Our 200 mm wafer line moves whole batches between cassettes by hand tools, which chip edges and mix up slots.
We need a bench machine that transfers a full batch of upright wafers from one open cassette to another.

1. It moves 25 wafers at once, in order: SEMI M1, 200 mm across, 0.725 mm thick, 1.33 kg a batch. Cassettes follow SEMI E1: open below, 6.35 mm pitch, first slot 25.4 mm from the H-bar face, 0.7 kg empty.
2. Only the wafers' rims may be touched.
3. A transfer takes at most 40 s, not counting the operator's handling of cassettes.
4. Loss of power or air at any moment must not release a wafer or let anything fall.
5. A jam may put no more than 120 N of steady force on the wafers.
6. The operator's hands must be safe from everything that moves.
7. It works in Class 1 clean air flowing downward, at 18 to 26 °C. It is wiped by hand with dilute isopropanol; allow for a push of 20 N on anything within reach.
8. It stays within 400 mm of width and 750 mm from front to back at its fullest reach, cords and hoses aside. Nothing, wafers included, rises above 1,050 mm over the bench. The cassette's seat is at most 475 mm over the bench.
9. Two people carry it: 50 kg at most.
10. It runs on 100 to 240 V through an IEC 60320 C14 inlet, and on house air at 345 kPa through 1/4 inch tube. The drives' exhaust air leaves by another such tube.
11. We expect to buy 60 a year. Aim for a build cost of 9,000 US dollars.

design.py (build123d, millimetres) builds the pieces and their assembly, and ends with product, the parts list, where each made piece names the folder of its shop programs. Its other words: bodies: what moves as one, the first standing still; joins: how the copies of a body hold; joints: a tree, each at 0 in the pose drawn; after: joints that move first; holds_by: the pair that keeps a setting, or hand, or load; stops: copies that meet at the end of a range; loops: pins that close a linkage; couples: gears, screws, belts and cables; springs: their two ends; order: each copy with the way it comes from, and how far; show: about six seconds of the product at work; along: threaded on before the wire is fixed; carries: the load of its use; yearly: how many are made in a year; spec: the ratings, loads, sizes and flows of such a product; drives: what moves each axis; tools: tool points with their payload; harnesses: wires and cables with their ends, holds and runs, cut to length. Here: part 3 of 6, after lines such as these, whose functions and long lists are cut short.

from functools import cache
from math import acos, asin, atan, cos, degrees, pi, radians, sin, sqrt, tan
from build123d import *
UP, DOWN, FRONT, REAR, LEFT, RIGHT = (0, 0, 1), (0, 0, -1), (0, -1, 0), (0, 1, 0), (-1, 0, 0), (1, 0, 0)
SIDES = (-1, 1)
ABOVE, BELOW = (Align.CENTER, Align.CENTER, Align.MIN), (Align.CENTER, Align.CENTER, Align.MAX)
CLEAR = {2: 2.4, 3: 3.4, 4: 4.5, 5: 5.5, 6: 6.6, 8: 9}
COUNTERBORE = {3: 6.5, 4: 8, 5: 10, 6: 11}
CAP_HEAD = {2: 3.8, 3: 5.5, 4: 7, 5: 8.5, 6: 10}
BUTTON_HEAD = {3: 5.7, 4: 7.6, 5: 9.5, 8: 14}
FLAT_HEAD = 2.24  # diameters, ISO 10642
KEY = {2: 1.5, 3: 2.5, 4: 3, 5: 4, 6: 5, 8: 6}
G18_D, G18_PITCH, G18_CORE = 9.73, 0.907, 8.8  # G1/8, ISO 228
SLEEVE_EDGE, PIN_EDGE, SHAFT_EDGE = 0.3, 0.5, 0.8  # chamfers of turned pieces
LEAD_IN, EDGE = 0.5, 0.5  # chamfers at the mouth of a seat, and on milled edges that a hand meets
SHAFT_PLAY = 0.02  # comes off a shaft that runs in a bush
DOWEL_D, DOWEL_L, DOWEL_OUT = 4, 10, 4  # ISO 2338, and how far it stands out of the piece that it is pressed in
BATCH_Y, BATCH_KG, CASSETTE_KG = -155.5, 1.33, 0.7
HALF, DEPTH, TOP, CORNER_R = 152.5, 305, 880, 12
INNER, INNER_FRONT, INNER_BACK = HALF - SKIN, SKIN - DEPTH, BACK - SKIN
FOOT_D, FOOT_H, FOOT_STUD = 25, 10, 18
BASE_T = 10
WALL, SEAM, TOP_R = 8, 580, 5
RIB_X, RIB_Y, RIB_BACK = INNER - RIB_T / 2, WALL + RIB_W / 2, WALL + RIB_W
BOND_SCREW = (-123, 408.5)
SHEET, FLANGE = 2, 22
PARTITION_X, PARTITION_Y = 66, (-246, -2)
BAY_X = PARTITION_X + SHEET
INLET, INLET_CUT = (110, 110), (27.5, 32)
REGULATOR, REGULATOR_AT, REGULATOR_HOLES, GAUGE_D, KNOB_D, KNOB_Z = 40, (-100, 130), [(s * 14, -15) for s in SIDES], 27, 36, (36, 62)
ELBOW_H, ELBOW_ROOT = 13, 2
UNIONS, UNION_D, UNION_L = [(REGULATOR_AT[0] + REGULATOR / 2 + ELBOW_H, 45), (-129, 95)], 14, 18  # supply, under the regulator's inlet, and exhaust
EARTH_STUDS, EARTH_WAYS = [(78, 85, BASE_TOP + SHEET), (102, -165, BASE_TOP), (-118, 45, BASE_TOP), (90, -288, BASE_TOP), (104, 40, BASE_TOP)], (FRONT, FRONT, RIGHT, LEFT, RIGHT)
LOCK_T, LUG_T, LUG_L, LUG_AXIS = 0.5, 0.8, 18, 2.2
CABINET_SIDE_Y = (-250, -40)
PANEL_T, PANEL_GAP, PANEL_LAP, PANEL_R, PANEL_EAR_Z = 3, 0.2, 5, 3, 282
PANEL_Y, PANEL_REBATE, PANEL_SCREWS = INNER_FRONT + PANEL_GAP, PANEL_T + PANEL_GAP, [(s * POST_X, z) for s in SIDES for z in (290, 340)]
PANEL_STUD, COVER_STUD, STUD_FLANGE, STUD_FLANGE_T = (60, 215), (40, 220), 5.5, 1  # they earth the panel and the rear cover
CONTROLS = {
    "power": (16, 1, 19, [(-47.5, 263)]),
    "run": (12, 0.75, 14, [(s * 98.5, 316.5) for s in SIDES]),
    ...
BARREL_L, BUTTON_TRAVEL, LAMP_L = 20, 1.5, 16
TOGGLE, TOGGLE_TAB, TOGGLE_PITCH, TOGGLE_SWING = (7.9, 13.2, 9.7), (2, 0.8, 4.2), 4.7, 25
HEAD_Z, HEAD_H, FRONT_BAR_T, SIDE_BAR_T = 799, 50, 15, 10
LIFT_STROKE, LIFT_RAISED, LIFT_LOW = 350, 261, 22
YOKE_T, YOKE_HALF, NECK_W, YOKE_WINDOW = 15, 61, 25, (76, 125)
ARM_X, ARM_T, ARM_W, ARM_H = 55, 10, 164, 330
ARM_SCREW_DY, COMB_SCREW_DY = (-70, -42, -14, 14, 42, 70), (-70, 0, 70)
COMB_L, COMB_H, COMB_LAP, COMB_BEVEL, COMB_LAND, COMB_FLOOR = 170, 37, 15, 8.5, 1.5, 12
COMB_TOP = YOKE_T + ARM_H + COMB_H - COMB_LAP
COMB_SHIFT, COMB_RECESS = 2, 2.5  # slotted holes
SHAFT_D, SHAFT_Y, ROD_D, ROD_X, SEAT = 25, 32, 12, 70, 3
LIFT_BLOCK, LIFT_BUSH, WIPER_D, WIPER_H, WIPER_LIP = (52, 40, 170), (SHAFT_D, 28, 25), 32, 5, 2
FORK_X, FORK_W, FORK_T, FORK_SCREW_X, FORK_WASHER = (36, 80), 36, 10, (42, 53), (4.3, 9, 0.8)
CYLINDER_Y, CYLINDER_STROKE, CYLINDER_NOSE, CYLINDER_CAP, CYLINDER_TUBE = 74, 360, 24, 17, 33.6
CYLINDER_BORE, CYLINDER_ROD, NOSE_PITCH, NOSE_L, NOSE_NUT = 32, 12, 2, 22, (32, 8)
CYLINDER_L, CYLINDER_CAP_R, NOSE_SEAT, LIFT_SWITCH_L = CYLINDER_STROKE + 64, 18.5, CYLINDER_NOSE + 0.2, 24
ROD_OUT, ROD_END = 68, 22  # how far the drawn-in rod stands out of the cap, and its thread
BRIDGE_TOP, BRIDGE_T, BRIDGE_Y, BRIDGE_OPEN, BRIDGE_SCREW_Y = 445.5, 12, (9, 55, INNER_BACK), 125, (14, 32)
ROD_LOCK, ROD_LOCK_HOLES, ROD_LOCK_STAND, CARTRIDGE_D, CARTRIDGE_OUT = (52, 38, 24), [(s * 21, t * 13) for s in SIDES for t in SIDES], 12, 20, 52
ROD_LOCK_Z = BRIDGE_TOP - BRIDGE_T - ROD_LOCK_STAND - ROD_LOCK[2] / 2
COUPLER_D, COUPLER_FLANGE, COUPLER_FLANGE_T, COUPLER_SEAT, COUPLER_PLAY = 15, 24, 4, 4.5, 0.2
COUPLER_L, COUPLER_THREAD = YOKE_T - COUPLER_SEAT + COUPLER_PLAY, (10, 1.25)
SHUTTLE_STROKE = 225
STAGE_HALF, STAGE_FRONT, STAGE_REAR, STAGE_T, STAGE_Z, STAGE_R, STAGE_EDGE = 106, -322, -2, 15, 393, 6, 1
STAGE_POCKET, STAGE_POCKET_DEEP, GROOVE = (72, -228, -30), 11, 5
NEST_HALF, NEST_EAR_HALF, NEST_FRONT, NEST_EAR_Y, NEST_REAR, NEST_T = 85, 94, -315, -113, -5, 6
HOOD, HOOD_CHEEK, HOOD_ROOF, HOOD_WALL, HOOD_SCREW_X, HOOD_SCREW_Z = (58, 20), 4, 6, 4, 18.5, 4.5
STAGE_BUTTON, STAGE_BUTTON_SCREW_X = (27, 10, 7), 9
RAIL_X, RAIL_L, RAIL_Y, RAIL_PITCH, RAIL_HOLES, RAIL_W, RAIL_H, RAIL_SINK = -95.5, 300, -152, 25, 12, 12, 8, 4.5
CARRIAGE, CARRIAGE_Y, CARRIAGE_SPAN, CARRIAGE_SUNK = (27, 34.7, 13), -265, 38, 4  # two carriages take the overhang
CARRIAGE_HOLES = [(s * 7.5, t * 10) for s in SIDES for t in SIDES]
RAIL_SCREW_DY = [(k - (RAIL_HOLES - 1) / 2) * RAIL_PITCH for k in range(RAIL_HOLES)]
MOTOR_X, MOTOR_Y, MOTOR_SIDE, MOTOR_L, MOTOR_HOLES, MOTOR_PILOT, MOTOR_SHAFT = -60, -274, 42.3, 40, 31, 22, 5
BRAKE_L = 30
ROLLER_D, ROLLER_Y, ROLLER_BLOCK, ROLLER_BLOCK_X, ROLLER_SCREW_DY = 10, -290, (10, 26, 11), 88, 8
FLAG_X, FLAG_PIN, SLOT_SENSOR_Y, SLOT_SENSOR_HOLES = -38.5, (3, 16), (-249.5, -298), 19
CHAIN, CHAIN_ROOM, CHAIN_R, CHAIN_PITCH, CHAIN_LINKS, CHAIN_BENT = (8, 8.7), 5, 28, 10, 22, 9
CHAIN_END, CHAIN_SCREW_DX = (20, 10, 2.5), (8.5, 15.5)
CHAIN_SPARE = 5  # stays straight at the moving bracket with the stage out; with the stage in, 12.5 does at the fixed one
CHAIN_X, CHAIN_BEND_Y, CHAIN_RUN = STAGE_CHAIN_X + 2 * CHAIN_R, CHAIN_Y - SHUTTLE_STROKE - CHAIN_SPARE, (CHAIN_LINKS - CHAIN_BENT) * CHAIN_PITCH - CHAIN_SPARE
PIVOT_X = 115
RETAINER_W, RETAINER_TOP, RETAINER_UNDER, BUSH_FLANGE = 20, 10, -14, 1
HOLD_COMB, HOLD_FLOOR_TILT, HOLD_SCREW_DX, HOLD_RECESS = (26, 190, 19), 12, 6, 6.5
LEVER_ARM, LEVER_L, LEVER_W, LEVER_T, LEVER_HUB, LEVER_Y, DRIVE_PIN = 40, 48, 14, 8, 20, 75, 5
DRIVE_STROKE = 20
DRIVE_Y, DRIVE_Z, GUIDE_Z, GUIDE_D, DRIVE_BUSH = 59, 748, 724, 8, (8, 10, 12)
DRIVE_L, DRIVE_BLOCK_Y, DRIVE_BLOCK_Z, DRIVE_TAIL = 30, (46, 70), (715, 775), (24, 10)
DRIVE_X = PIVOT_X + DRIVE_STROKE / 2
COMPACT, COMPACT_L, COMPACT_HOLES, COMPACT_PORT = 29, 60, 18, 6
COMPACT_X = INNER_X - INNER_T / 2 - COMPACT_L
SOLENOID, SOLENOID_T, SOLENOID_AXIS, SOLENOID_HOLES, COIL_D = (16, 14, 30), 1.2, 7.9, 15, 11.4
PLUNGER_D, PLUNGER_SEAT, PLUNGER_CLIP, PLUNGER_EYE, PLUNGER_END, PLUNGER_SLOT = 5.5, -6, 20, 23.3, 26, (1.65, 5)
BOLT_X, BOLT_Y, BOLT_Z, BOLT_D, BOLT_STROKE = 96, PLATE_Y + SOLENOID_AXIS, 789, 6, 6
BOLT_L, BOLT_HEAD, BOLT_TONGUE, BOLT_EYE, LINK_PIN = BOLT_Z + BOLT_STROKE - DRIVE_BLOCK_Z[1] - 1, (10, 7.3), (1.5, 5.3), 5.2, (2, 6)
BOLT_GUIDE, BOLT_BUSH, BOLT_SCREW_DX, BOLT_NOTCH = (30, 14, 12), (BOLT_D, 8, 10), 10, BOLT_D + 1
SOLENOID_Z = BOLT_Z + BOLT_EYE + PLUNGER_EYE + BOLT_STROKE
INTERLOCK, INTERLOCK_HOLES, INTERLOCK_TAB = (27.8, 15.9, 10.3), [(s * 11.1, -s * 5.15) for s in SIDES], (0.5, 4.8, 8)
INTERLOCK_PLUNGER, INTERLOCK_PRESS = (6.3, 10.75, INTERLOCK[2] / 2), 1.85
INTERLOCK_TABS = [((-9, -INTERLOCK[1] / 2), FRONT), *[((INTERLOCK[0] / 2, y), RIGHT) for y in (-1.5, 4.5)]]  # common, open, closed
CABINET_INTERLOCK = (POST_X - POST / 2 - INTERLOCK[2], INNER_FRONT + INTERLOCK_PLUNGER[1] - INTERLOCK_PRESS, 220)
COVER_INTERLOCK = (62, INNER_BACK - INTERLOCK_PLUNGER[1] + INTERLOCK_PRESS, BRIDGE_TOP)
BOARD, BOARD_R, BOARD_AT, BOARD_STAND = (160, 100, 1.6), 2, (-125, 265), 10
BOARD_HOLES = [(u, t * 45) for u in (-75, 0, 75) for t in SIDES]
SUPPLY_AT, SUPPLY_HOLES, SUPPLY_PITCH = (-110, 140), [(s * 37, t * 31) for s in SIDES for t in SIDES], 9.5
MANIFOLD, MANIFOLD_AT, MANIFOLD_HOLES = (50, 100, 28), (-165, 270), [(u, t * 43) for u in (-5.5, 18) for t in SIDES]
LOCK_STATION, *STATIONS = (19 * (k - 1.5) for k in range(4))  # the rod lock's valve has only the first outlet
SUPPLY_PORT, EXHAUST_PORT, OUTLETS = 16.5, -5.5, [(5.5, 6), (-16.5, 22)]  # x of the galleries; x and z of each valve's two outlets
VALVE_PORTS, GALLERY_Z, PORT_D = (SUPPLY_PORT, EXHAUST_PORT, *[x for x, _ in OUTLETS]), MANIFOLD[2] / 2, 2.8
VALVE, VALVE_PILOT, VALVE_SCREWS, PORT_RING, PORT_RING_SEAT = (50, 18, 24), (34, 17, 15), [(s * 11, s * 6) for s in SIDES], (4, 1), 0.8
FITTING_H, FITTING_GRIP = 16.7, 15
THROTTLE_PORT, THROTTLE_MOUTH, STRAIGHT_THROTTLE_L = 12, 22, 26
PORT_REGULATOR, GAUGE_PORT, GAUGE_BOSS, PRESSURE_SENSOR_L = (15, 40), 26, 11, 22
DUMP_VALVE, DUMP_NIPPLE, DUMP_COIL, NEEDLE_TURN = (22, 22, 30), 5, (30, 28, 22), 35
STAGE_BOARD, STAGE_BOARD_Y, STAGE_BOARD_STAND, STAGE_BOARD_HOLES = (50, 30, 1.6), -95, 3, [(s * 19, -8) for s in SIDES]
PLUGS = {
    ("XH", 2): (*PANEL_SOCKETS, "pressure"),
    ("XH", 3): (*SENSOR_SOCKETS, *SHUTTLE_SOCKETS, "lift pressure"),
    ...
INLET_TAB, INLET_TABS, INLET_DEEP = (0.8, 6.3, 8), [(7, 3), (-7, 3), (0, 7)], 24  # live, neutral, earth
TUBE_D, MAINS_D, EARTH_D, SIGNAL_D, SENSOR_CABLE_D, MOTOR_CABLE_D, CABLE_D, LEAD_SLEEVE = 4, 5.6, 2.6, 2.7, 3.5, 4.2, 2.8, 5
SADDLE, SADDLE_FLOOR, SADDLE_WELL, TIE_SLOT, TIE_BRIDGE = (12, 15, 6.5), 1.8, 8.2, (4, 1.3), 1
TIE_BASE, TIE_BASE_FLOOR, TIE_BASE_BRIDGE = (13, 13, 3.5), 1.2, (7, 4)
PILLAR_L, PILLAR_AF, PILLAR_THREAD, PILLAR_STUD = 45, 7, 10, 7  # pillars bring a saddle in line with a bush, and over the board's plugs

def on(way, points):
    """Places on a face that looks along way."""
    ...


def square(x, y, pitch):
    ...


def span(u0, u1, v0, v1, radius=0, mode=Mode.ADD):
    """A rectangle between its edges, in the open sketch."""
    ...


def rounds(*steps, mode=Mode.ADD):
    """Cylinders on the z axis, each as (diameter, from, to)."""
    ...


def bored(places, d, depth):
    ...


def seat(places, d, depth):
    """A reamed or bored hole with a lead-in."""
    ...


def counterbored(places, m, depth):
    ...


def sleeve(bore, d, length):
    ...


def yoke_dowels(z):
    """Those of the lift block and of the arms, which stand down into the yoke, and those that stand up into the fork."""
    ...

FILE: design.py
def make_right_drive_block():
    front, rear = (y - DRIVE_Y for y in DRIVE_BLOCK_Y)
    under, top = (z - DRIVE_Z for z in DRIVE_BLOCK_Z)
    with BuildPart() as block:
        with BuildSketch(Plane.XZ.offset(-rear)):
            span(-DRIVE_L / 2, DRIVE_L / 2, under, top)
            span(-DRIVE_L / 2 - DRIVE_TAIL[0], 0, top - DRIVE_TAIL[1], top)  # a bolt that drops in mid stroke rides on this tail
            with Locations(*[(BOLT_X + travel - DRIVE_X, top) for travel in (0, DRIVE_STROKE)]):  # take the bolt when open and when closed
                Rectangle(BOLT_NOTCH, 2 * BOLT_STROKE, mode=Mode.SUBTRACT)
        extrude(amount=rear - front)
        for s in SIDES:
            seat(on((s, 0, 0), [(s * DRIVE_L / 2, 0, GUIDE_Z - DRIVE_Z)]), DRIVE_BUSH[1], DRIVE_L)
        bored(on(RIGHT, [(DRIVE_L / 2, 0)]), CLEAR[4], DRIVE_L)
        bored(on(RIGHT, [(DRIVE_L / 2, 0)]), COUNTERBORE[4], 7)
        bored(on(REAR, [(0, rear, HEAD_Z - LEVER_ARM - DRIVE_Z)]), DRIVE_PIN, rear - front)
    return block.part


def make_left_drive_block():
    return mirror(make_right_drive_block(), Plane.YZ)


def make_bolt_guide():  # takes the drive's push off the solenoid
    wide, deep, high = BOLT_GUIDE
    with BuildPart() as guide:
        with BuildSketch():
            span(-wide / 2, wide / 2, -SOLENOID_AXIS, deep - SOLENOID_AXIS)
        extrude(amount=-high)
        seat(on(DOWN, [(0, 0, -high)]), BOLT_BUSH[1], high)
        counterbored(on(REAR, [(s * BOLT_SCREW_DX, deep - SOLENOID_AXIS, -high / 2) for s in SIDES]), 3, deep)
    return guide.part


def make_solenoid_bolt():
    (head, high), (thick, long) = BOLT_HEAD, BOLT_TONGUE
    with BuildPart() as bolt:
        rounds((BOLT_D - SHAFT_PLAY, -BOLT_L, 0), (head, 0, high))
        chamfer(bolt.edges().group_by(Axis.Z)[0], PIN_EDGE)
        chamfer(bolt.edges().group_by(Axis.Z)[-1], SLEEVE_EDGE)
        with Locations(*[(s * (head + thick) / 2, 0, high) for s in SIDES]):  # the tongue hangs in the plunger's slot
            Box(head, head, long, align=BELOW, mode=Mode.SUBTRACT)
        bored(on(RIGHT, [(thick / 2, 0, BOLT_EYE)]), LINK_PIN[0] + 0.2, thick)
    return bolt.part


def bare_board(size, holes):
    with BuildPart() as board:
        with BuildSketch():
            RectangleRounded(size[0], size[1], BOARD_R)
        extrude(amount=size[2])
        bored(on(DOWN, holes), 3.2, size[2])
    return board.part


def make_control_board():
    return bare_board(BOARD, BOARD_HOLES)

def make_stage_board():
    return bare_board(STAGE_BOARD, STAGE_BOARD_HOLES)


# Standard parts


def hexagon(across, z, height, mode=Mode.ADD):
    with BuildSketch(Plane.XY.offset(z)) as section:
        RegularPolygon(across / 2, 6, major_radius=False)
    extrude(section.sketch, amount=height, mode=mode)


@cache
def make_screw(standard, m, length):
    with BuildPart() as screw:
        Cylinder(m / 2, length, align=BELOW)
        chamfer(screw.edges().group_by(Axis.Z)[0], 0.1 * m)
        if standard == "ISO4762":
            Cylinder(CAP_HEAD[m] / 2, m, align=ABOVE)
            chamfer(screw.edges().group_by(Axis.Z)[-1], 0.09 * m)
            hexagon(KEY[m], m, -0.55 * m, Mode.SUBTRACT)
        elif standard == "ISO7380":
            r, high = BUTTON_HEAD[m] / 2, 0.55 * m
            with BuildSketch(Plane.XZ):
                with BuildLine():
                    Polyline((0.45 * r, high), (0, high), (0, 0), (r, 0), (r, 0.15 * high))
                    RadiusArc((0.45 * r, high), (r, 0.15 * high), 1.2 * r)
                make_face()
            revolve(axis=Axis.Z)
            hexagon(0.62 * m, high, -0.35 * m, Mode.SUBTRACT)
        elif standard == "ISO10642":
            Cone(m / 2, FLAT_HEAD * m / 2, 0.62 * m, align=BELOW)
            hexagon(0.62 * m, 0, -0.44 * m, Mode.SUBTRACT)
        elif standard == "ISO4017":
            hexagon(m + 4, 0, 2 * m / 3)
        else:
            hexagon(m / 2, 0, -0.5 * m, Mode.SUBTRACT)
    return screw.part


@cache
def make_nut(m, across, height):
    with BuildPart() as nut:
        hexagon(across, 0, height)
        Hole(m / 2)
    return nut.part


@cache
def make_washer(bore, d, thick):
    with BuildPart() as washer:
        Cylinder(d / 2, thick, align=ABOVE)
        Hole(bore / 2)
    return washer.part


@cache
def make_spring_pin(d, length):  # ISO 8752, as fitted
    wall = d / 5
    with BuildPart() as pin:
        Cylinder(d / 2, length, align=BELOW)
        chamfer(pin.edges().filter_by(GeomType.CIRCLE), wall, wall / 2)
        Hole(d / 2 - wall)
        with Locations((0, -d / 2)):
            Box(0.12 * d, d, length, align=BELOW, mode=Mode.SUBTRACT)
    return pin.part


def make_grooved_pin(d, length):  # ISO 8741; its smooth half stands out
    with BuildPart() as pin:
        Cylinder(d / 2, length, align=BELOW)
        chamfer(pin.edges().filter_by(GeomType.CIRCLE), d / 10)
        with BuildSketch(Plane.XY.offset(-length)):
            with PolarLocations(d / 2, 3):
                RegularPolygon(d / 12, 4)
        extrude(amount=length / 2, mode=Mode.SUBTRACT)
    return pin.part


def make_wrapped_bush(bore, d, length):
    return sleeve(bore + 0.05, d, length)


def make_flanged_bush(bore, flange):
    with BuildPart() as bush:
        rounds((bore + 2, BUSH_FLANGE - 10, 0), (flange, 0, BUSH_FLANGE))
        Hole((bore + 0.04) / 2)
    return bush.part


def make_foot():
    with BuildPart() as foot:
        Cone(FOOT_D / 2 - 2, FOOT_D / 2, FOOT_H, align=BELOW)
        fillet(foot.edges().group_by(Axis.Z)[0], 1.5)
        rounds((FOOT_D - 2, -2, 0), mode=Mode.SUBTRACT)
    return foot.part


def make_foot_stud():
    with BuildPart() as stud:
        rounds((FOOT_D - 2, -2, 0), (6, 0, FOOT_STUD))
        chamfer(stud.edges().group_by(Axis.Z)[-1], 0.6)
    return stud.part


def make_dowel(length):
    with BuildPart() as dowel:
        Cylinder(DOWEL_D / 2, length, align=ABOVE)
        chamfer(dowel.edges().filter_by(GeomType.CIRCLE), DOWEL_D / 10)
    return dowel.part


def make_shaft_wiper():
    bore, rim = SHAFT_D / 2, WIPER_D / 2
    with BuildPart() as wiper:
        with BuildSketch(Plane.XZ):
            Polygon((bore + 1, -WIPER_H), (rim, -WIPER_H), (rim, 0), (bore + 1.8, 0), (bore + 0.6, WIPER_LIP),
                    (bore, WIPER_LIP), (bore, WIPER_LIP - 0.5), (bore + 1, -1), align=None)
        revolve(axis=Axis.Z)
    return wiper.part


def make_grommet(d, bore, wall):  # four barbed fingers catch behind the wall
    with BuildPart() as grommet:
        rounds((d, -wall - 0.2, 0), (d + 3, 0, 2))
        with Locations((0, 0, -wall - 0.2)):
            Cone(d / 2 - 0.4, d / 2 + 0.5, 2, align=BELOW)
        with Locations((0, 0, -1)), PolarLocations(d / 2, 4):
            Box(d / 2, 1.5, 2 * wall, align=BELOW, mode=Mode.SUBTRACT)
        Hole(bore / 2)
    return grommet.part


def tie_slot(wide, high):
    """The tie's way across a mount, under its bridge."""
    with Locations((0, 0, high - TIE_BRIDGE)):
        Box(TIE_SLOT[0], wide, TIE_SLOT[1], align=BELOW, mode=Mode.SUBTRACT)


def make_tie_saddle():  # the bundle lies along x, and the tie passes over the screw's head
    long, wide, high = SADDLE
    with BuildPart() as saddle:
        with BuildSketch():
            RectangleRounded(long, wide, 2)
        extrude(amount=high)
        fillet(saddle.edges().group_by(Axis.Z)[-1], EDGE)
        bored(on(UP, [(0, 0, high)]), SADDLE_WELL, high - SADDLE_FLOOR)
        Hole(CLEAR[4] / 2)
        tie_slot(wide, high)
    return saddle.part


def make_tie_base():  # the bundle lies along x
    long, wide, high = TIE_BASE
    with BuildPart() as base:
        with BuildSketch():
            RectangleRounded(long, wide, 1)
        extrude(amount=TIE_BASE_FLOOR)
        Box(*TIE_BASE_BRIDGE, high, align=ABOVE)
        tie_slot(wide, high)
    return base.part


def make_tie_pillar(stud=False):
    with BuildPart() as pillar:
        hexagon(PILLAR_AF, 0, PILLAR_L)
        bored(on(UP, [(0, 0, PILLAR_L)]), 4, PILLAR_THREAD)
        if stud:
            rounds((4, -PILLAR_STUD, 0))
            chamfer(pillar.edges().group_by(Axis.Z)[0], PIN_EDGE)
        else:
            bored(on(DOWN, [(0, 0)]), 4, PILLAR_THREAD)
    return pillar.part


def make_chain_bracket():  # grips the cable; the chain ends on y = 0
    high, wide = CHAIN
    reach, long, thick = CHAIN_END
    with BuildPart() as bracket:
        with BuildSketch():
            span(-reach, 0, 0, long, 2)
        extrude(amount=thick)
        with BuildSketch():
            span(-high / 2, high / 2, 0, long)
        extrude(amount=wide)
        bored(on(FRONT, [(0, 0, wide / 2)]), CABLE_D, long)
        bored(on(DOWN, [(-dx, long / 2) for dx in CHAIN_SCREW_DX]), CLEAR[3], thick)
    return bracket.part


def chain_band(high, z):
    with BuildSketch(Plane.XY.offset(z), mode=Mode.PRIVATE) as band:
        Circle(CHAIN_R + high / 2)
        Circle(CHAIN_R - high / 2, mode=Mode.SUBTRACT)
        span(-2 * CHAIN_R, 2 * CHAIN_R, 0, 2 * CHAIN_R, mode=Mode.SUBTRACT)
        for s, straight in zip(SIDES, (CHAIN_SPARE, CHAIN_RUN)):
            span(s * CHAIN_R - high / 2, s * CHAIN_R + high / 2, 0, straight)
    return band.sketch


def make_drag_chain():  # with its fixed bracket, as it lies with the stage out; the bend goes round the origin
    high, wide = CHAIN
    links = [Rot(Z=180 * (k + 0.5 - CHAIN_SPARE / CHAIN_PITCH) / CHAIN_BENT) * Pos(-CHAIN_R) for k in range(CHAIN_BENT)]
    links += [Pos(CHAIN_R, CHAIN_RUN - CHAIN_PITCH * (k + 0.5)) for k in range(CHAIN_LINKS - CHAIN_BENT)]
    with BuildPart() as chain:
        extrude(chain_band(high, 0), amount=wide)
        extrude(chain_band(CHAIN_ROOM, (wide - CHAIN_ROOM) / 2), amount=CHAIN_ROOM, mode=Mode.SUBTRACT)
        with Locations(*links):
            with Locations((0, 0, wide / 2)):  # windows between the cross bars
                Box(2 * high, CHAIN_PITCH / 2, CHAIN_ROOM, mode=Mode.SUBTRACT)
            with Locations((0, 0, 0), (0, 0, wide)):  # the links' pins
                Cylinder(high / 5, 1, mode=Mode.SUBTRACT)
        with Locations((CHAIN_R, CHAIN_RUN)):
            add(make_chain_bracket())
    return chain.part


def make_weld_stud():  # ISO 13918 PT
    with BuildPart() as stud:
        rounds((STUD_FLANGE, 0, STUD_FLANGE_T), (4, 0, 10))
    return stud.part


def make_ring_terminal(m):
    with BuildPart() as terminal:
        with BuildSketch():
            Circle(m)
            span(0, 10, -2, 2)
            Circle(m / 2 + 0.15, mode=Mode.SUBTRACT)
        extrude(amount=LUG_T)
        with Locations(*on(RIGHT, [(LUG_L, 0, LUG_AXIS)])):
            Cylinder(2.1, 10, align=BELOW)
    return terminal.part


def make_o_ring(bore, cord):
    with BuildPart() as ring:
        Torus((bore + cord) / 2, cord / 2)
    return ring.part


def make_fitting(d, length, across, orifice):  # push-in, straight, with its release collar
    with BuildPart() as fitting:
        rounds((d, -length, 0), (9.8, 0, FITTING_H - 2.2))
        chamfer(fitting.edges().group_by(Axis.Z)[0] + fitting.edges().group_by(Axis.Z)[-1], 0.5)
        hexagon(across, 0, 0.4 * across)
        rounds((TUBE_D + 1.9, 0, FITTING_H), (TUBE_D + 4, FITTING_H - 1.1, FITTING_H))
        rounds((orifice, -length, FITTING_H), (TUBE_D + 0.2, FITTING_H - FITTING_GRIP, FITTING_H), mode=Mode.SUBTRACT)
    return fitting.part


def elbow_mouth(z):
    """A push-in socket that looks along x."""
    with Locations(*on(RIGHT, [(ELBOW_ROOT, 0, z)])):
        rounds((9.8, -ELBOW_ROOT, FITTING_H - 2.2), (TUBE_D + 1.9, 0, FITTING_H), (TUBE_D + 4, FITTING_H - 1.1, FITTING_H))
        rounds((2.5, -ELBOW_ROOT, FITTING_H), (TUBE_D + 0.2, FITTING_H - FITTING_GRIP, FITTING_H), mode=Mode.SUBTRACT)


def make_elbow():  # push-in, G1/8; its body swivels
    with BuildPart() as elbow:
        rounds((G18_D, -6, 0), (10.5, 0, ELBOW_H + 6))
        chamfer(elbow.edges().group_by(Axis.Z)[0] + elbow.edges().group_by(Axis.Z)[-1], 0.5)
        hexagon(13, 0, 5)
        elbow_mouth(ELBOW_H)
        rounds((3, -6, ELBOW_H + 2), mode=Mode.SUBTRACT)
    return elbow.part




def make_lift_cylinder():
    end, cap = -CYLINDER_L, CYLINDER_CAP
    with BuildPart() as body:
        rounds((2 * CYLINDER_CAP_R, end, end + cap), (CYLINDER_TUBE, end, 0), (2 * CYLINDER_CAP_R, -cap, 0), (CYLINDER_NOSE, 0, NOSE_L))
        rounds((CYLINDER_BORE, end + cap, -cap), (CYLINDER_ROD + 0.2, -cap, NOSE_L), mode=Mode.SUBTRACT)
        bored(on(REAR, [(0, CYLINDER_CAP_R, z) for z in (-cap / 2, end + cap / 2)]), G18_D, 5.5)
    return body.part


def make_lift_cylinder_rod():
    low = CYLINDER_CAP - CYLINDER_L + 0.1
    with BuildPart() as rod:
        rounds((CYLINDER_BORE - 0.2, low, -CYLINDER_CAP - CYLINDER_STROKE - 0.1), (CYLINDER_ROD, low, ROD_OUT - ROD_END), (COUPLER_THREAD[0], 0, ROD_OUT))
        chamfer(rod.edges().group_by(Axis.Z)[-1], 0.75)
        with Locations(*[(s * 9.5, 0, ROD_OUT - ROD_END - 3) for s in SIDES]):
            Box(9, CYLINDER_ROD, 6, mode=Mode.SUBTRACT)
    return rod.part


def make_rod_lock():
    high = ROD_LOCK[2]
    with BuildPart() as lock:
        Box(*ROD_LOCK)
        chamfer(lock.edges().filter_by(Axis.Z), 1)
        seat(on(UP, [(0, 0, high / 2)]), CYLINDER_ROD + 0.4, high)
        counterbored(on(DOWN, level(ROD_LOCK_HOLES, -high / 2)), 4, high)
        with Locations(*on(LEFT, [(0, 0, 0)])):  # the cartridge holds the spring, and the piston that works against it
            rounds((CARTRIDGE_D, ROD_LOCK[0] / 2, CARTRIDGE_OUT))
        chamfer(lock.edges().group_by(Axis.X)[0], 1)
        bored(on(LEFT, [(-CARTRIDGE_OUT, 0, 0)]), G18_D, 8)
    return lock.part


def make_retainer_cylinder():
    half, cap = COMPACT / 2, 2 * COMPACT_PORT
    with BuildPart() as body:
        with BuildSketch():
            RectangleRounded(COMPACT, COMPACT, 2.9)
        extrude(amount=COMPACT_L)
        with BuildSketch(Plane.XY.offset(cap)):  # groove for the switches
            span(-2.6, 2.6, half - 4.5, half)
        extrude(amount=COMPACT_L - 2 * cap, mode=Mode.SUBTRACT)
        bored(on(DOWN, square(0, 0, COMPACT_HOLES)), 3.3, COMPACT_L)
        bored(on(FRONT, [(0, -half, COMPACT_PORT), (0, -half, COMPACT_L - COMPACT_PORT)]), 5, 4.5)
        rounds((8.2, cap, COMPACT_L), (6, 0, 2), mode=Mode.SUBTRACT)
    return body.part


def make_retainer_cylinder_rod():
    with BuildPart() as rod:
        rounds((8, -52, 0))
        bored(on(UP, [(0, 0)]), 4, 10)
    return rod.part


def make_lowering_regulator():  # limits the air that goes in, and throttles what comes back past it; its body swivels
    d, long = PORT_REGULATOR
    with BuildPart() as regulator:
        rounds((G18_D, -5, 0), (d, 4, long), (5, long, long + 8))
        hexagon(13, 0, 4)
        hexagon(8, long, 3)  # locks the setting
        with Locations(*on(REAR, [(0, 0, THROTTLE_PORT)])):  # the throttle's needle
            rounds((4, 0, 13), (9, 13, 18))
        with Locations(*on(RIGHT, [(0, 0, THROTTLE_PORT)])):
            rounds((10, 0, THROTTLE_MOUTH))
            rounds((TUBE_D + 0.2, 0, THROTTLE_MOUTH), mode=Mode.SUBTRACT)
        rounds((3, -5, GAUGE_PORT + 2), mode=Mode.SUBTRACT)
    return regulator.part


def make_raising_regulator():  # with a gauge port on the cylinder's side
    with BuildPart() as regulator:
        add(make_lowering_regulator())
        with Locations(*on(RIGHT, [(0, 0, GAUGE_PORT)])):
            rounds((10, 3, GAUGE_BOSS))
            rounds((2, 0, GAUGE_BOSS), (5, GAUGE_BOSS - 5, GAUGE_BOSS), mode=Mode.SUBTRACT)
    return regulator.part


def make_pressure_sensor():
    with BuildPart() as sensor:
        rounds((5, -4, 0), (9, 3, PRESSURE_SENSOR_L))
        chamfer(sensor.edges().group_by(Axis.Z)[-1], 1)
        hexagon(8, 0, 3)
        rounds((1.5, -4, 3), mode=Mode.SUBTRACT)
    return sensor.part


def make_straight_throttle():  # throttles from thread to tube; its body swivels
    with BuildPart() as throttle:
        rounds((5, -3.5, 0), (9, 3, STRAIGHT_THROTTLE_L))
        hexagon(8, 0, 3)
        with Locations(*on(RIGHT, [(0, 0, 9)])):
            Cylinder(3, 16, align=ABOVE)
        rounds((2, -3.5, 14), (TUBE_D + 0.2, 14, STRAIGHT_THROTTLE_L), mode=Mode.SUBTRACT)
    return throttle.part


def make_lift_switch():
    with BuildPart() as switch:
        with Locations((CYLINDER_TUBE / 2 + 3, 0, 0)):
            Box(7, 7, LIFT_SWITCH_L)
        with Locations((CYLINDER_TUBE / 2 + 6, 0, 0)):
            Box(1, 7, 10, mode=Mode.SUBTRACT)  # seat of the clip
        Hole(CYLINDER_TUBE / 2)
    return switch.part


def make_switch_clip():
    with BuildPart() as clip:
        with BuildSketch():
            Circle(CYLINDER_TUBE / 2 + 1)
            span(0, CYLINDER_TUBE / 2 + 6.5, -4.5, 4.5)
            span(0, CYLINDER_TUBE / 2 + 5.5, -3.5, 3.5, mode=Mode.SUBTRACT)
            Circle(CYLINDER_TUBE / 2, mode=Mode.SUBTRACT)
            span(-CYLINDER_TUBE, -7, -CYLINDER_TUBE, CYLINDER_TUBE, mode=Mode.SUBTRACT)
        extrude(amount=5, both=True)
    return clip.part


def make_retainer_switch():
    with BuildPart() as switch:
        Box(15, 5.2, 4.5, align=BELOW)
    return switch.part


def rail_section(play):
    half, waist, top = RAIL_W / 2 + play, 5 + play, RAIL_H + play
    with BuildSketch(Plane.YZ) as section:
        Polygon((0, -play), (half, -play), (half, 3.6), (waist, 4.64), (waist, 5.44), (half, 6.4), (half, top - 0.4), (half - 0.4, top), (0, top), align=None)
        mirror(about=Plane.YZ)
    return section.sketch


def make_stage_rail():
    with BuildPart() as rail:
        extrude(rail_section(0), amount=RAIL_L / 2, both=True)
        places = on(UP, [(x, 0, RAIL_H) for x in RAIL_SCREW_DY])
        bored(places, 3.5, RAIL_H)
        bored(places, 6, RAIL_SINK)
    return rail.part


def make_stage_carriage():
    (wide, long, high), gap = CARRIAGE, 3
    with BuildPart() as carriage:
        with Locations((0, 0, gap)):
            Box(21.7, wide, high - gap, align=ABOVE)
            chamfer(carriage.edges().filter_by(Axis.X).group_by(Axis.Z)[-1], 0.26)
            Box(long, 0.97 * wide, 0.95 * (high - gap), align=ABOVE)  # the end caps
        extrude(rail_section(0.15), amount=long, both=True, mode=Mode.SUBTRACT)
        bored(on(UP, level(CARRIAGE_HOLES, high)), 3, 3.5)
    return carriage.part


def make_motor():
    with BuildPart() as motor:
        Box(MOTOR_SIDE, MOTOR_SIDE, MOTOR_L, align=BELOW)
        chamfer(motor.edges().filter_by(Axis.Z), 4.5)
        rounds((MOTOR_PILOT, 0, 2))
        rounds((MOTOR_SHAFT + 0.1, -34, 2), (22.2, -30.1, -9.9), mode=Mode.SUBTRACT)
        bored(on(UP, square(0, 0, MOTOR_HOLES)), 3, 4.5)
    return motor.part


def make_motor_shaft():
    with BuildPart() as shaft:
        rounds((MOTOR_SHAFT, -33, 24), (22, -30, -10))
        with Locations((0, MOTOR_SHAFT - 0.5, 24)):
            Box(MOTOR_SHAFT, MOTOR_SHAFT, 15, align=BELOW, mode=Mode.SUBTRACT)
    return shaft.part


def make_motor_brake():  # its magnet holds the shaft until the coil is fed
    with BuildPart() as brake:
        Box(MOTOR_SIDE, MOTOR_SIDE, BRAKE_L, align=BELOW)
        chamfer(brake.edges().filter_by(Axis.Z), 4.5)
        chamfer(brake.edges().group_by(Axis.Z)[0], 1)
    return brake.part


def make_roller():
    with BuildPart() as roller:
        rounds((ROLLER_D, 1, 8))
        rounds((5.06, 1, 8), (7.6, 6.95, 8), mode=Mode.SUBTRACT)
    return roller.part


def make_roller_stud():
    with BuildPart() as stud:
        rounds((3, -9, 0), (7.4, 0, 0.95), (5, 0, 7), (7.4, 7, 8))
        hexagon(2, 8, -2, Mode.SUBTRACT)
    return stud.part


def make_solenoid():
    wide, deep, long = SOLENOID
    with BuildPart() as frame:
        with BuildSketch(Plane.YZ):
            span(-SOLENOID_AXIS, deep - SOLENOID_AXIS, -long / 2, long / 2)
            span(SOLENOID_T - SOLENOID_AXIS, deep, SOLENOID_T - long / 2, long / 2 - SOLENOID_T, mode=Mode.SUBTRACT)
        extrude(amount=wide / 2, both=True)
        rounds((PLUNGER_D, -PLUNGER_SEAT, long / 2))  # the core, which the plunger meets
        rounds((2.2, 0, long), (PLUNGER_D + 0.2, -long, 0), mode=Mode.SUBTRACT)
        bored(on(FRONT, [(0, -SOLENOID_AXIS, t * SOLENOID_HOLES / 2) for t in SIDES]), 3, SOLENOID_T)
    return frame.part


def make_solenoid_coil():
    long = SOLENOID[2] - 2 * SOLENOID_T
    with BuildPart() as coil:
        Cylinder(COIL_D / 2, long)
        with Locations(*[(0, 0, t * (long - 1) / 2) for t in SIDES]):  # the bobbin's ends
            Box(SOLENOID[0] - 0.5, COIL_D + 0.8, 1)
        Hole(PLUNGER_D / 2 + 0.1)
    return coil.part


def make_solenoid_plunger():
    with BuildPart() as plunger:
        rounds((PLUNGER_D, -PLUNGER_END, -PLUNGER_SEAT), (2, 0, PLUNGER_END), (PLUNGER_D + 3.2, -PLUNGER_CLIP - 0.6, -PLUNGER_CLIP))
        with Locations((0, 0, -PLUNGER_END)):
            Box(PLUNGER_SLOT[0], PLUNGER_D, PLUNGER_SLOT[1], align=ABOVE, mode=Mode.SUBTRACT)
        bored(on(RIGHT, [(PLUNGER_D, 0, -PLUNGER_EYE)]), LINK_PIN[0], 2 * PLUNGER_D)
    return plunger.part


def make_solenoid_spring():  # between the plunger's clip and the frame
    wire = 0.4
    rise = PLUNGER_CLIP + BOLT_STROKE - SOLENOID[2] / 2 - wire
    with BuildPart() as spring:
        with BuildLine():
            coil = Helix(rise / 5, rise, PLUNGER_D / 2 + 0.5, center=(0, 0, wire / 2))
        with BuildSketch(Plane(origin=coil @ 0, z_dir=coil % 0)):
            Circle(wire / 2)
        sweep(is_frenet=True)
    return spring.part


def interlock_roots():
    return [Plane(origin=(*root, INTERLOCK[2] / 2), x_dir=Vector(way).cross(Vector(UP)), z_dir=way).location for root, way in INTERLOCK_TABS]


def make_interlock_switch():
    with BuildPart() as switch:
        Box(*INTERLOCK, align=ABOVE)
        fillet(switch.edges().filter_by(Axis.Z), 1)
        bored(on(DOWN, INTERLOCK_HOLES), 3.1, INTERLOCK[2])
        bored(on(REAR, [(INTERLOCK_PLUNGER[0], INTERLOCK[1] / 2, INTERLOCK[2] / 2)]), 3.4, 6)
        with Locations((0, 0, INTERLOCK[2])):  # the field for the ratings
            Box(14, 8, 0.5, mode=Mode.SUBTRACT)
        with Locations(*interlock_roots()):
            Box(*INTERLOCK_TAB, align=ABOVE)
            with Locations((0, 0, INTERLOCK_TAB[2] - 3)):
                Cylinder(0.8, INTERLOCK_TAB[0], rotation=(0, 90, 0), mode=Mode.SUBTRACT)
    return switch.part


def make_interlock_plunger():
    with BuildPart() as plunger:
        with Locations(*on(REAR, [INTERLOCK_PLUNGER])):
            Cylinder(1.6, 6, align=BELOW)
        fillet(plunger.edges().group_by(Axis.Y)[-1], 1)
    return plunger.part


def make_slot_sensor():
    with BuildPart() as sensor:
        with BuildSketch(Plane.XZ):
            span(-12.5, 12.5, 0, 3)
            span(-6.5, 6.5, 0, 14)
            span(-2.5, 2.5, 5, 14, mode=Mode.SUBTRACT)
        extrude(amount=3.2, both=True)
        bored(on(DOWN, [(s * SLOT_SENSOR_HOLES / 2, 0) for s in SIDES]), 3.2, 3)
    return sensor.part


def make_barrel_sensor(d, length):
    with BuildPart() as sensor:
        rounds((d, -length, 0))
        fillet(sensor.edges().group_by(Axis.Z)[-1], d / 12)
    return sensor.part


def make_stage_button():
    wide, deep, high = STAGE_BUTTON
    with BuildPart() as button:
        Box(wide, high, deep, align=BELOW)
        rounds((3.1, -3, 0), (4.7, -4 - BUTTON_TRAVEL, -3), mode=Mode.SUBTRACT)
        bored(on(FRONT, [(s * STAGE_BUTTON_SCREW_X, -high / 2, -deep / 2) for s in SIDES]), CLEAR[2], high)
    return button.part


def button_face(wide, high):
    """Round if it has no height of its own."""
    if high:
        RectangleRounded(wide, high, 1)
    else:
        Circle(wide / 2)


def switch_tabs(control):
    """The size of a push switch's four tabs, and their roots."""
    barrel = CONTROLS[control][0]
    return (0.5, min(barrel / 5, 2.8), 5), level(square(0, 0, barrel / 2.5), -BARREL_L)


def make_push_switch(control, wide, high, rim):
    barrel = CONTROLS[control][0]
    with BuildPart() as switch:
        with BuildSketch():
            button_face(wide + 2 * rim, high and high + 2 * rim)
        extrude(amount=3.5)
        chamfer(switch.edges().group_by(Axis.Z)[-1], rim / 3)
        with BuildSketch(Plane.XY.offset(1)):
            button_face(wide + 0.2, high and high + 0.2)
        extrude(amount=3, mode=Mode.SUBTRACT)
        rounds((barrel, -BARREL_L, 0))
        rounds((3.1, -2, 1), (4.7, -3 - BUTTON_TRAVEL, -2), mode=Mode.SUBTRACT)
        size, roots = switch_tabs(control)
        with Locations(*roots):
            Box(*size, align=BELOW)
    return switch.part


def make_button_cap(wide, high):
    with BuildPart() as cap:
        with BuildSketch(Plane.XY.offset(BUTTON_TRAVEL)):
            button_face(wide, high)
        extrude(amount=4)
        chamfer(cap.edges().group_by(Axis.Z)[-1], 0.4)
        rounds((3, -3, BUTTON_TRAVEL), (4.5, -4, -3))
    return cap.part


def make_mode_switch():
    with BuildPart() as switch:
        Box(*TOGGLE, align=BELOW)
        rounds((6, 0, 9))
        with Locations((0, 0, 7)):
            Sphere(2.2, mode=Mode.SUBTRACT)
        rounds((3.8, 7, 9), mode=Mode.SUBTRACT)
        with Locations((0, 0, -TOGGLE[2])), GridLocations(1, TOGGLE_PITCH, 1, 3):
            Box(*TOGGLE_TAB, align=BELOW)
    return switch.part


def make_mode_lever():
    with BuildPart() as lever:
        Sphere(2.15)
        Cone(1, 1.5, 12.5, align=ABOVE)
        fillet(lever.edges().group_by(Axis.Z)[-1], 1)
    return lever.part


def make_lamp():
    with BuildPart() as lamp:
        rounds((6, -LAMP_L, 0), (8, 0, 1.5), (5, 1.5, 3.5))
        fillet(lamp.edges().group_by(Axis.Z)[-1], 1.8)
    return lamp.part


def make_inlet():
    wide, high = INLET_CUT
    with BuildPart() as inlet:
        with BuildSketch():
            RectangleRounded(31, 36, 2)
        extrude(amount=3)
        with BuildSketch():
            RectangleRounded(wide - 0.4, high - 0.4, 2.3)
        extrude(amount=-INLET_DEEP)
        with BuildSketch(Plane.XY.offset(3)):
            Polygon((-12.3, -3.3), (12.3, -3.3), (12.3, 8.3), (7.3, 13.3), (-7.3, 13.3), (-12.3, 8.3), align=None)
        extrude(amount=-16.5, mode=Mode.SUBTRACT)
        for z, size in ((-14, (2, 4, 15.5)), (-INLET_DEEP - INLET_TAB[2], INLET_TAB)):  # pins and tabs
            with Locations(*level(INLET_TABS, z)):
                Box(*size, align=ABOVE)
        with BuildSketch(Plane.XZ):  # snaps
            Polygon((wide / 2 - 0.5, -SHEET - 7), (wide / 2 + 0.6, -SHEET - 0.1), (wide / 2 - 0.5, -SHEET - 0.1), align=None)
            mirror(about=Plane.YZ)
        extrude(amount=4, both=True)
        with BuildSketch(Plane.XY.offset(3)):  # fuse drawer
            with Locations((0, -10.2)):
                Rectangle(24, 8)
                Rectangle(23, 7, mode=Mode.SUBTRACT)
        extrude(amount=-1.5, mode=Mode.SUBTRACT)
    return inlet.part


def make_power_supply():
    with BuildPart() as supply:
        Box(99, 82, 1.5, align=ABOVE)
        with Locations((-8.5, 0)):
            Box(82, 82, 30, align=ABOVE)
        with Locations((40, -14.25)):
            Box(15, 49, 17, align=ABOVE)
            with GridLocations(1, SUPPLY_PITCH, 1, 6):
                Box(15, 1.5, 25, align=ABOVE)
            with GridLocations(1, SUPPLY_PITCH, 1, 5):
                Cylinder(3.3, 19.5, align=ABOVE)
        with Locations((-8.5, 0, 30)):
            with GridLocations(8, 8, 8, 8):
                Cylinder(2.5, 2, mode=Mode.SUBTRACT)
        bored(on(DOWN, SUPPLY_HOLES), 3, 2.5)
    return supply.part


def make_terminal_cover():  # flips over the supply's terminals
    with BuildPart() as cover:
        with BuildSketch(Plane.XZ.offset(14.25)):
            span(32.8, 49.5, 22.5, 29.5)
            span(32.8, 48.3, 22.5, 28.3, mode=Mode.SUBTRACT)
        extrude(amount=24.5, both=True)
    return cover.part


def make_valve(ways):
    long, wide, high = VALVE
    with BuildPart() as valve:
        Box(*VALVE, align=ABOVE)
        with Locations((-long / 2, 0, high / 2)):  # the spool's end cap
            Box(10, wide - 2, high - 4)
        chamfer(valve.edges().group_by(Axis.X)[0], 1)
        ports = on(DOWN, [(x, 0) for x in VALVE_PORTS[:ways]])
        bored(ports, PORT_RING[0] + 2 * PORT_RING[1], PORT_RING_SEAT)
        bored(ports, PORT_D, high / 3)
        bored(on(DOWN, VALVE_SCREWS), CLEAR[3], high)
    return valve.part


def make_valve_pilot(coils):  # all on one end of the valve, one over the other
    long, wide, each = VALVE_PILOT
    start, high = VALVE[0] / 2, coils * each
    with BuildPart() as pilot:
        with BuildSketch(Plane.YZ.offset(start)):
            span(-wide / 2, wide / 2, 0, high, 1)
        extrude(amount=long)
        for k in range(1, coils):
            with Locations((start + 20, 0, k * each)):
                Box(18, wide, 1, mode=Mode.SUBTRACT)
        with Locations((start + 6, 0, high)), GridLocations(1, 8, 1, coils):  # hand overrides
            Cylinder(2, 1.5, align=ABOVE)
        with Locations(*on(RIGHT, [(start + long, 0, high / 2)])):  # the lead's sleeve
            Cone(3, 2, LEAD_SLEEVE, align=ABOVE)
            Cylinder(SIGNAL_D / 2, LEAD_SLEEVE, align=ABOVE, mode=Mode.SUBTRACT)
    return pilot.part


def make_dump_valve():  # its outlet is the nipple; with the coil off it shuts the inlet and vents the outlet through the filter on its side
    top = DUMP_NIPPLE + DUMP_VALVE[2]
    with BuildPart() as valve:
        with Locations((0, 0, DUMP_NIPPLE)):
            Box(*DUMP_VALVE, align=ABOVE)
        chamfer(valve.edges().filter_by(Axis.Z), 1)
        rounds((G18_D, -6, 0))
        hexagon(13, 0, DUMP_NIPPLE)
        with Locations(*on(FRONT, [(0, -DUMP_VALVE[1] / 2, top - DUMP_VALVE[2] / 2)])):
            Cylinder(4, 3, align=ABOVE)
        rounds((3, -6, top), (G18_D, top - 8, top), mode=Mode.SUBTRACT)
    return valve.part


def make_dump_valve_coil():
    long, wide, _ = DUMP_COIL
    with BuildPart() as coil:
        Box(*DUMP_COIL)
        fillet(coil.edges().filter_by(Axis.X), 2)
        with Locations(*on(RIGHT, [(long / 2, 0, 0)])):  # its nut
            Cylinder(7, 5, align=ABOVE)
        with Locations(*on(FRONT, [(long / 3, -wide / 2, 0)])):  # the lead's sleeve
            Cone(3, 2, LEAD_SLEEVE, align=ABOVE)
            Cylinder(SIGNAL_D / 2, LEAD_SLEEVE, align=ABOVE, mode=Mode.SUBTRACT)
    return coil.part


def make_pressure_switch():
    with BuildPart() as switch:
        rounds((G18_D, -7, 0), (17, 5, 36))
        chamfer(switch.edges().group_by(Axis.Z)[-1], 1)
        hexagon(14, 0, 5)
        rounds((2, -7, 5), mode=Mode.SUBTRACT)
        hexagon(3, 36, -3, Mode.SUBTRACT)  # sets the switching point
    return switch.part


def make_regulator():  # upright; the air comes in at +x, and the gauge's face is +y
    half = REGULATOR / 2
    with BuildPart() as regulator:
        Box(REGULATOR, REGULATOR, REGULATOR)
        chamfer(regulator.edges().filter_by(Axis.Z), 2)
        rounds((32, half, KNOB_Z[0]))
        bored(on(LEFT, [(-half, 0)]) + on(RIGHT, [(half, 0)]), G18_D, 8)
        bored(on(RIGHT, [(half, 0)]), 4, REGULATOR)
        bored(on(REAR, [(x, half, z) for x, z in REGULATOR_HOLES]), 4, 8)
    return regulator.part


def make_regulator_knob():  # ribbed for a fingertip
    with BuildPart() as knob:
        rounds((KNOB_D, *KNOB_Z))
        fillet(knob.edges().group_by(Axis.Z)[-1], 2)
        with Locations((0, 0, KNOB_Z[1])), PolarLocations(KNOB_D / 2 + 1, 16):
            Cylinder(2, 20, align=BELOW, mode=Mode.SUBTRACT)
    return knob.part


def make_regulator_gauge():
    with BuildPart() as gauge:
        rounds((GAUGE_D, 0, 14))
        rounds((GAUGE_D - 3, 12, 14), mode=Mode.SUBTRACT)
        with BuildSketch(Plane.XY.offset(12)):  # 0 to 10 bar
            with PolarLocations(9.5, 11, -135, 270, endpoint=True):
                Rectangle(3, 0.6)
        extrude(amount=-0.3, mode=Mode.SUBTRACT)
        with BuildSketch(Plane.XY.offset(12)):  # the hand
            Polygon((-2, -1), (8, 0), (-2, 1), align=None, rotation=42)
        extrude(amount=0.6)
    return gauge.part


def make_filter_bowl():
    with BuildPart() as bowl:
        rounds((34, -48, 0))
        fillet(bowl.edges().group_by(Axis.Z)[0], 10)
        offset(amount=-2.5, openings=bowl.faces().sort_by(Axis.Z)[-1])
        rounds((11, -53, -47), (5, -58, -53))  # drain cock
    return bowl.part


def make_filter_element():
    with BuildPart() as element:
        rounds((24, -4, 0), (15, -24, -4), (25, -26, -24))  # swirl plate, cartridge and baffle
    return element.part


def make_air_union():  # takes 1/4 inch tube outside
    with BuildPart() as union:
        rounds((UNION_D, -UNION_L, 0), (12, 4, 12))
        hexagon(17, 0, 4)
        rounds((TUBE_D + 0.2, -UNION_L, 0), (6.5, -3, 12), mode=Mode.SUBTRACT)
    return union.part


def make_inlet_elbow():  # goes through the panel from within, and takes 1/4 inch tube outside
    with BuildPart() as elbow:
        rounds((UNION_D, 0, 14), (10.5, -REGULATOR / 2 - 6, 0))
        chamfer(elbow.edges().group_by(Axis.Z)[0] + elbow.edges().group_by(Axis.Z)[-1], 0.5)
        hexagon(17, 0, -4)
        elbow_mouth(-REGULATOR / 2)
        rounds((3, -REGULATOR / 2 - 2, 0), (6.5, -1, 14), mode=Mode.SUBTRACT)
    return elbow.part


# Places

LIFT_Z = LIFT_LOW + LIFT_RAISED

STAGE_TOP = STAGE_Z + STAGE_T
NEST_TOP = STAGE_TOP + NEST_T
COUPLER_Z = LIFT_Z + COUPLER_SEAT
ROD_WASHER_Z = LIFT_Z + YOKE_T + COUPLER_PLAY
PISTON_LOW = LIFT_LOW + COUPLER_SEAT - COUPLER_FLANGE_T + ROD_OUT + CYLINDER_L - 32
LIFT_PORT_Z = (BRIDGE_TOP + CYLINDER_CAP / 2, BRIDGE_TOP + CYLINDER_L - CYLINDER_CAP / 2)
COMPACT_PORT_X = [s * (COMPACT_X + u) for s in SIDES for u in (COMPACT_PORT, COMPACT_L - COMPACT_PORT)]
COMPACT_SWITCH_X = [s * (COMPACT_X + COMPACT_L / 2 + t * DRIVE_STROKE / 2) for s in SIDES for t in SIDES]
STAGE_BUTTON_AT = (0, STAGE_FRONT - HOOD_WALL - STAGE_BUTTON[1] - SHUTTLE_STROKE, STAGE_TOP - HOOD_ROOF - STAGE_BUTTON[2] / 2)
STAGE_FLOOR = STAGE_TOP - STAGE_POCKET_DEEP
STAGE_BOARD_TOP = STAGE_FLOOR + STAGE_BOARD_STAND + STAGE_BOARD[2]
STAGE_BOARD_SCREWS = [(x, STAGE_BOARD_Y + y) for x, y in STAGE_BOARD_HOLES]
LIFT_BLOCK_TOP = LIFT_Z + YOKE_T + LIFT_BLOCK[2]
BLOCK_PINS, ARM_PINS, FORK_PINS = yoke_dowels(LIFT_Z + YOKE_T)
PANEL_EARTH = [((PANEL_STUD[0], PANEL_Y + PANEL_T + STUD_FLANGE_T, PANEL_STUD[1]), REAR, DOWN)]
COVER_EARTH = [((COVER_STUD[0], INNER_BACK - STUD_FLANGE_T, COVER_STUD[1]), FRONT, RIGHT)]
EARTH_POINTS = [(stud, UP, way) for stud, way in zip(EARTH_STUDS, EARTH_WAYS)] + PANEL_EARTH + COVER_EARTH
MODE_PIVOT = (CONTROLS["mode"][3][0][0], PANEL_Y + PANEL_T - 7, CONTROLS["mode"][3][0][1])


def aimed(origin, z_way, x_way):
    return Plane(origin=origin, x_dir=x_way, z_dir=z_way).location


def stacked(mounts, height=0):
    """Places that far over the faces of mounts, each given as a point, the way its face looks and the way it points."""
    return [aimed(*mount) * Pos(Z=height) for mount in mounts]


def dowels(way, points, length=DOWEL_L, out=DOWEL_OUT):
    return copies(make_dowel(length), [place * Pos(Z=out - length) for place in on(way, points)])


def facing(x, y, z):
    """Left and right copies of a piece that is turned about for the left."""
    return [Location((-x, y, z), (0, 0, 180)), Location((x, y, z))]


def beside(x, y, z):
    return [Location((s * x, y, z)) for s in SIDES]


def staged(points, z):
    """Points of the stage, as it stands run out."""
    return [(x, y - SHUTTLE_STROKE, z) for x, y in points]


def level(points, z):
    return [(x, y, z) for x, y in points]


def flanks(x, points):
    """Places on both sides of the machine, looking outward."""
    return [place for s in SIDES for place in on((s, 0, 0), [(s * x, y, z) for y, z in points])]


def in_well(side, middle, holes):
    return on((-side, 0, 0), [(side * PARTITION_X, middle[0] + u, middle[1] + v) for u, v in holes])


def on_panel(control, out=0):
    return [aimed((x, PANEL_Y - out, z), FRONT, RIGHT) for x, z in CONTROLS[control][3]]


def copies(piece, places):
    return [place * piece for place in places]


def on_manifold(way, points):
    return [MANIFOLD_PLACE * place for place in on(way, points)]


def plug_of(socket):
    """Its series and ways."""
    return next((series, ways) for (series, ways), sockets in PLUGS.items() if socket in sockets)


def control_nuts(control, out=-PANEL_T - 2):
    return copies(make_nut(CONTROLS[control][0], CONTROLS[control][2], 2), on_panel(control, out))


BOARD_PLACE, SUPPLY_PLACE = aimed((BAY_X + BOARD_STAND, *BOARD_AT), RIGHT, REAR), aimed((BAY_X, *SUPPLY_AT), RIGHT, FRONT)
INLET_PLACE = aimed((INLET[0], INNER_BACK, INLET[1]), REAR, LEFT)
INTERLOCKS = [aimed(CABINET_INTERLOCK, RIGHT, UP), Location(COVER_INTERLOCK)]
MANIFOLD_PLACE, REGULATOR_PLACE = aimed((-BAY_X, *MANIFOLD_AT), LEFT, FRONT), Pos(REGULATOR_AT[0], INNER_BACK - SHEET - REGULATOR / 2, REGULATOR_AT[1])
LOCK_VALVE, *VALVES = (MANIFOLD_PLACE * Pos(0, y, MANIFOLD[2]) for y in (LOCK_STATION, *STATIONS))
PORT_SEALS = [place * Pos(x, 0, PORT_RING_SEAT / 2) for places, ways in (([LOCK_VALVE], 3), (VALVES, 4)) for place in places for x in VALVE_PORTS[:ways]]
LOCK_FITTING, = on_manifold(LEFT, [(-MANIFOLD[0] / 2, LOCK_STATION, OUTLETS[0][1])])
# Every cylinder may start vented, so its air is metered in at the valve as well as out at the cylinder
FEED_THROTTLES = [MANIFOLD_PLACE * aimed((-MANIFOLD[0] / 2, y, z), LEFT, UP) * Rot(Z=NEEDLE_TURN) for y in STATIONS for _, z in OUTLETS]
DUMP_PLACE, EXHAUST_FITTING = (MANIFOLD_PLACE * aimed((x, -MANIFOLD[1] / 2, GALLERY_Z), FRONT, UP) for x in (SUPPLY_PORT, EXHAUST_PORT))
DUMP_COIL_PLACE = DUMP_PLACE * Pos((DUMP_VALVE[0] + DUMP_COIL[0]) / 2, 0, DUMP_NIPPLE + DUMP_VALVE[2] / 2)
GALLERY_FITTINGS = [DUMP_PLACE * Pos(Z=DUMP_NIPPLE + DUMP_VALVE[2]), EXHAUST_FITTING]
RAISING_PORT, LOWERING_PORT = (aimed((-CYLINDER_CAP_R, CYLINDER_Y, z), LEFT, way) for z, way in zip(LIFT_PORT_Z, (UP, DOWN)))
PRESSURE_SENSOR = RAISING_PORT * aimed((GAUGE_BOSS, 0, GAUGE_PORT), RIGHT, UP)
LOCK_ELBOW = aimed((-CARTRIDGE_OUT, CYLINDER_Y, ROD_LOCK_Z), LEFT, DOWN)
ROD_LOCK_SCREWS = [(x, CYLINDER_Y + y) for x, y in ROD_LOCK_HOLES]
CABINET_BONDS = flanks(HALF, [(y, FOOT_H + BASE_T / 2) for y in CABINET_SIDE_Y])  # toothed washers under its lower screws earth the cabinet
FORK_SEATS = on(UP, [(x, SHAFT_Y, LIFT_Z + YOKE_T + FORK_T) for x in FORK_SCREW_X])
LIFT_COMB_SEATS = flanks(ARM_X + ARM_T / 2 - COMB_RECESS, [(BATCH_Y + dy, LIFT_Z + COMB_TOP - COMB_H + COMB_LAP / 2) for dy in COMB_SCREW_DY])
HOLD_COMB_SEATS = on(DOWN, [(s * (PIVOT_X + HOLD_SCREW_DX), BATCH_Y + dy, HEAD_Z + RETAINER_UNDER - HOLD_COMB[2] + HOLD_RECESS) for s in SIDES for dy in COMB_SCREW_DY])
REGULATOR_ELBOWS = [REGULATOR_PLACE * aimed((s * REGULATOR / 2, 0, 0), (s, 0, 0), way) for s, way in zip(SIDES, (FRONT, DOWN))]
AIR_INLET, AIR_OUTLET = (aimed((x, y, z), REAR, UP) for (x, z), y in zip(UNIONS, (INNER_BACK - SHEET, INNER_BACK)))
BOND_LUG = aimed((BOND_SCREW[0], WALL + LOCK_T, BOND_SCREW[1]), REAR, RIGHT)
PRESSURE_SWITCH, = on_manifold(REAR, [(SUPPLY_PORT, MANIFOLD[1] / 2, GALLERY_Z)])
SOLENOID_MOUNTS = [((s * BOLT_X, RIB_BACK, SOLENOID_Z + t * SOLENOID_HOLES / 2), FRONT, UP) for s in SIDES for t in SIDES]

# Screws are A2-70, the blackened ones 10.9. Those on or in what moves, the motor's, the carriages' and the roller's stud are set with medium thread locker.
# The combs' screws are driven dry to 0.4 N m, as thread locker crazes PEI, and the fork's to 0.5 N m
CAP, BUTTON, FLAT, HEX, GRUB = "ISO4762", "ISO7380", "ISO10642", "ISO4017", "ISO4026"
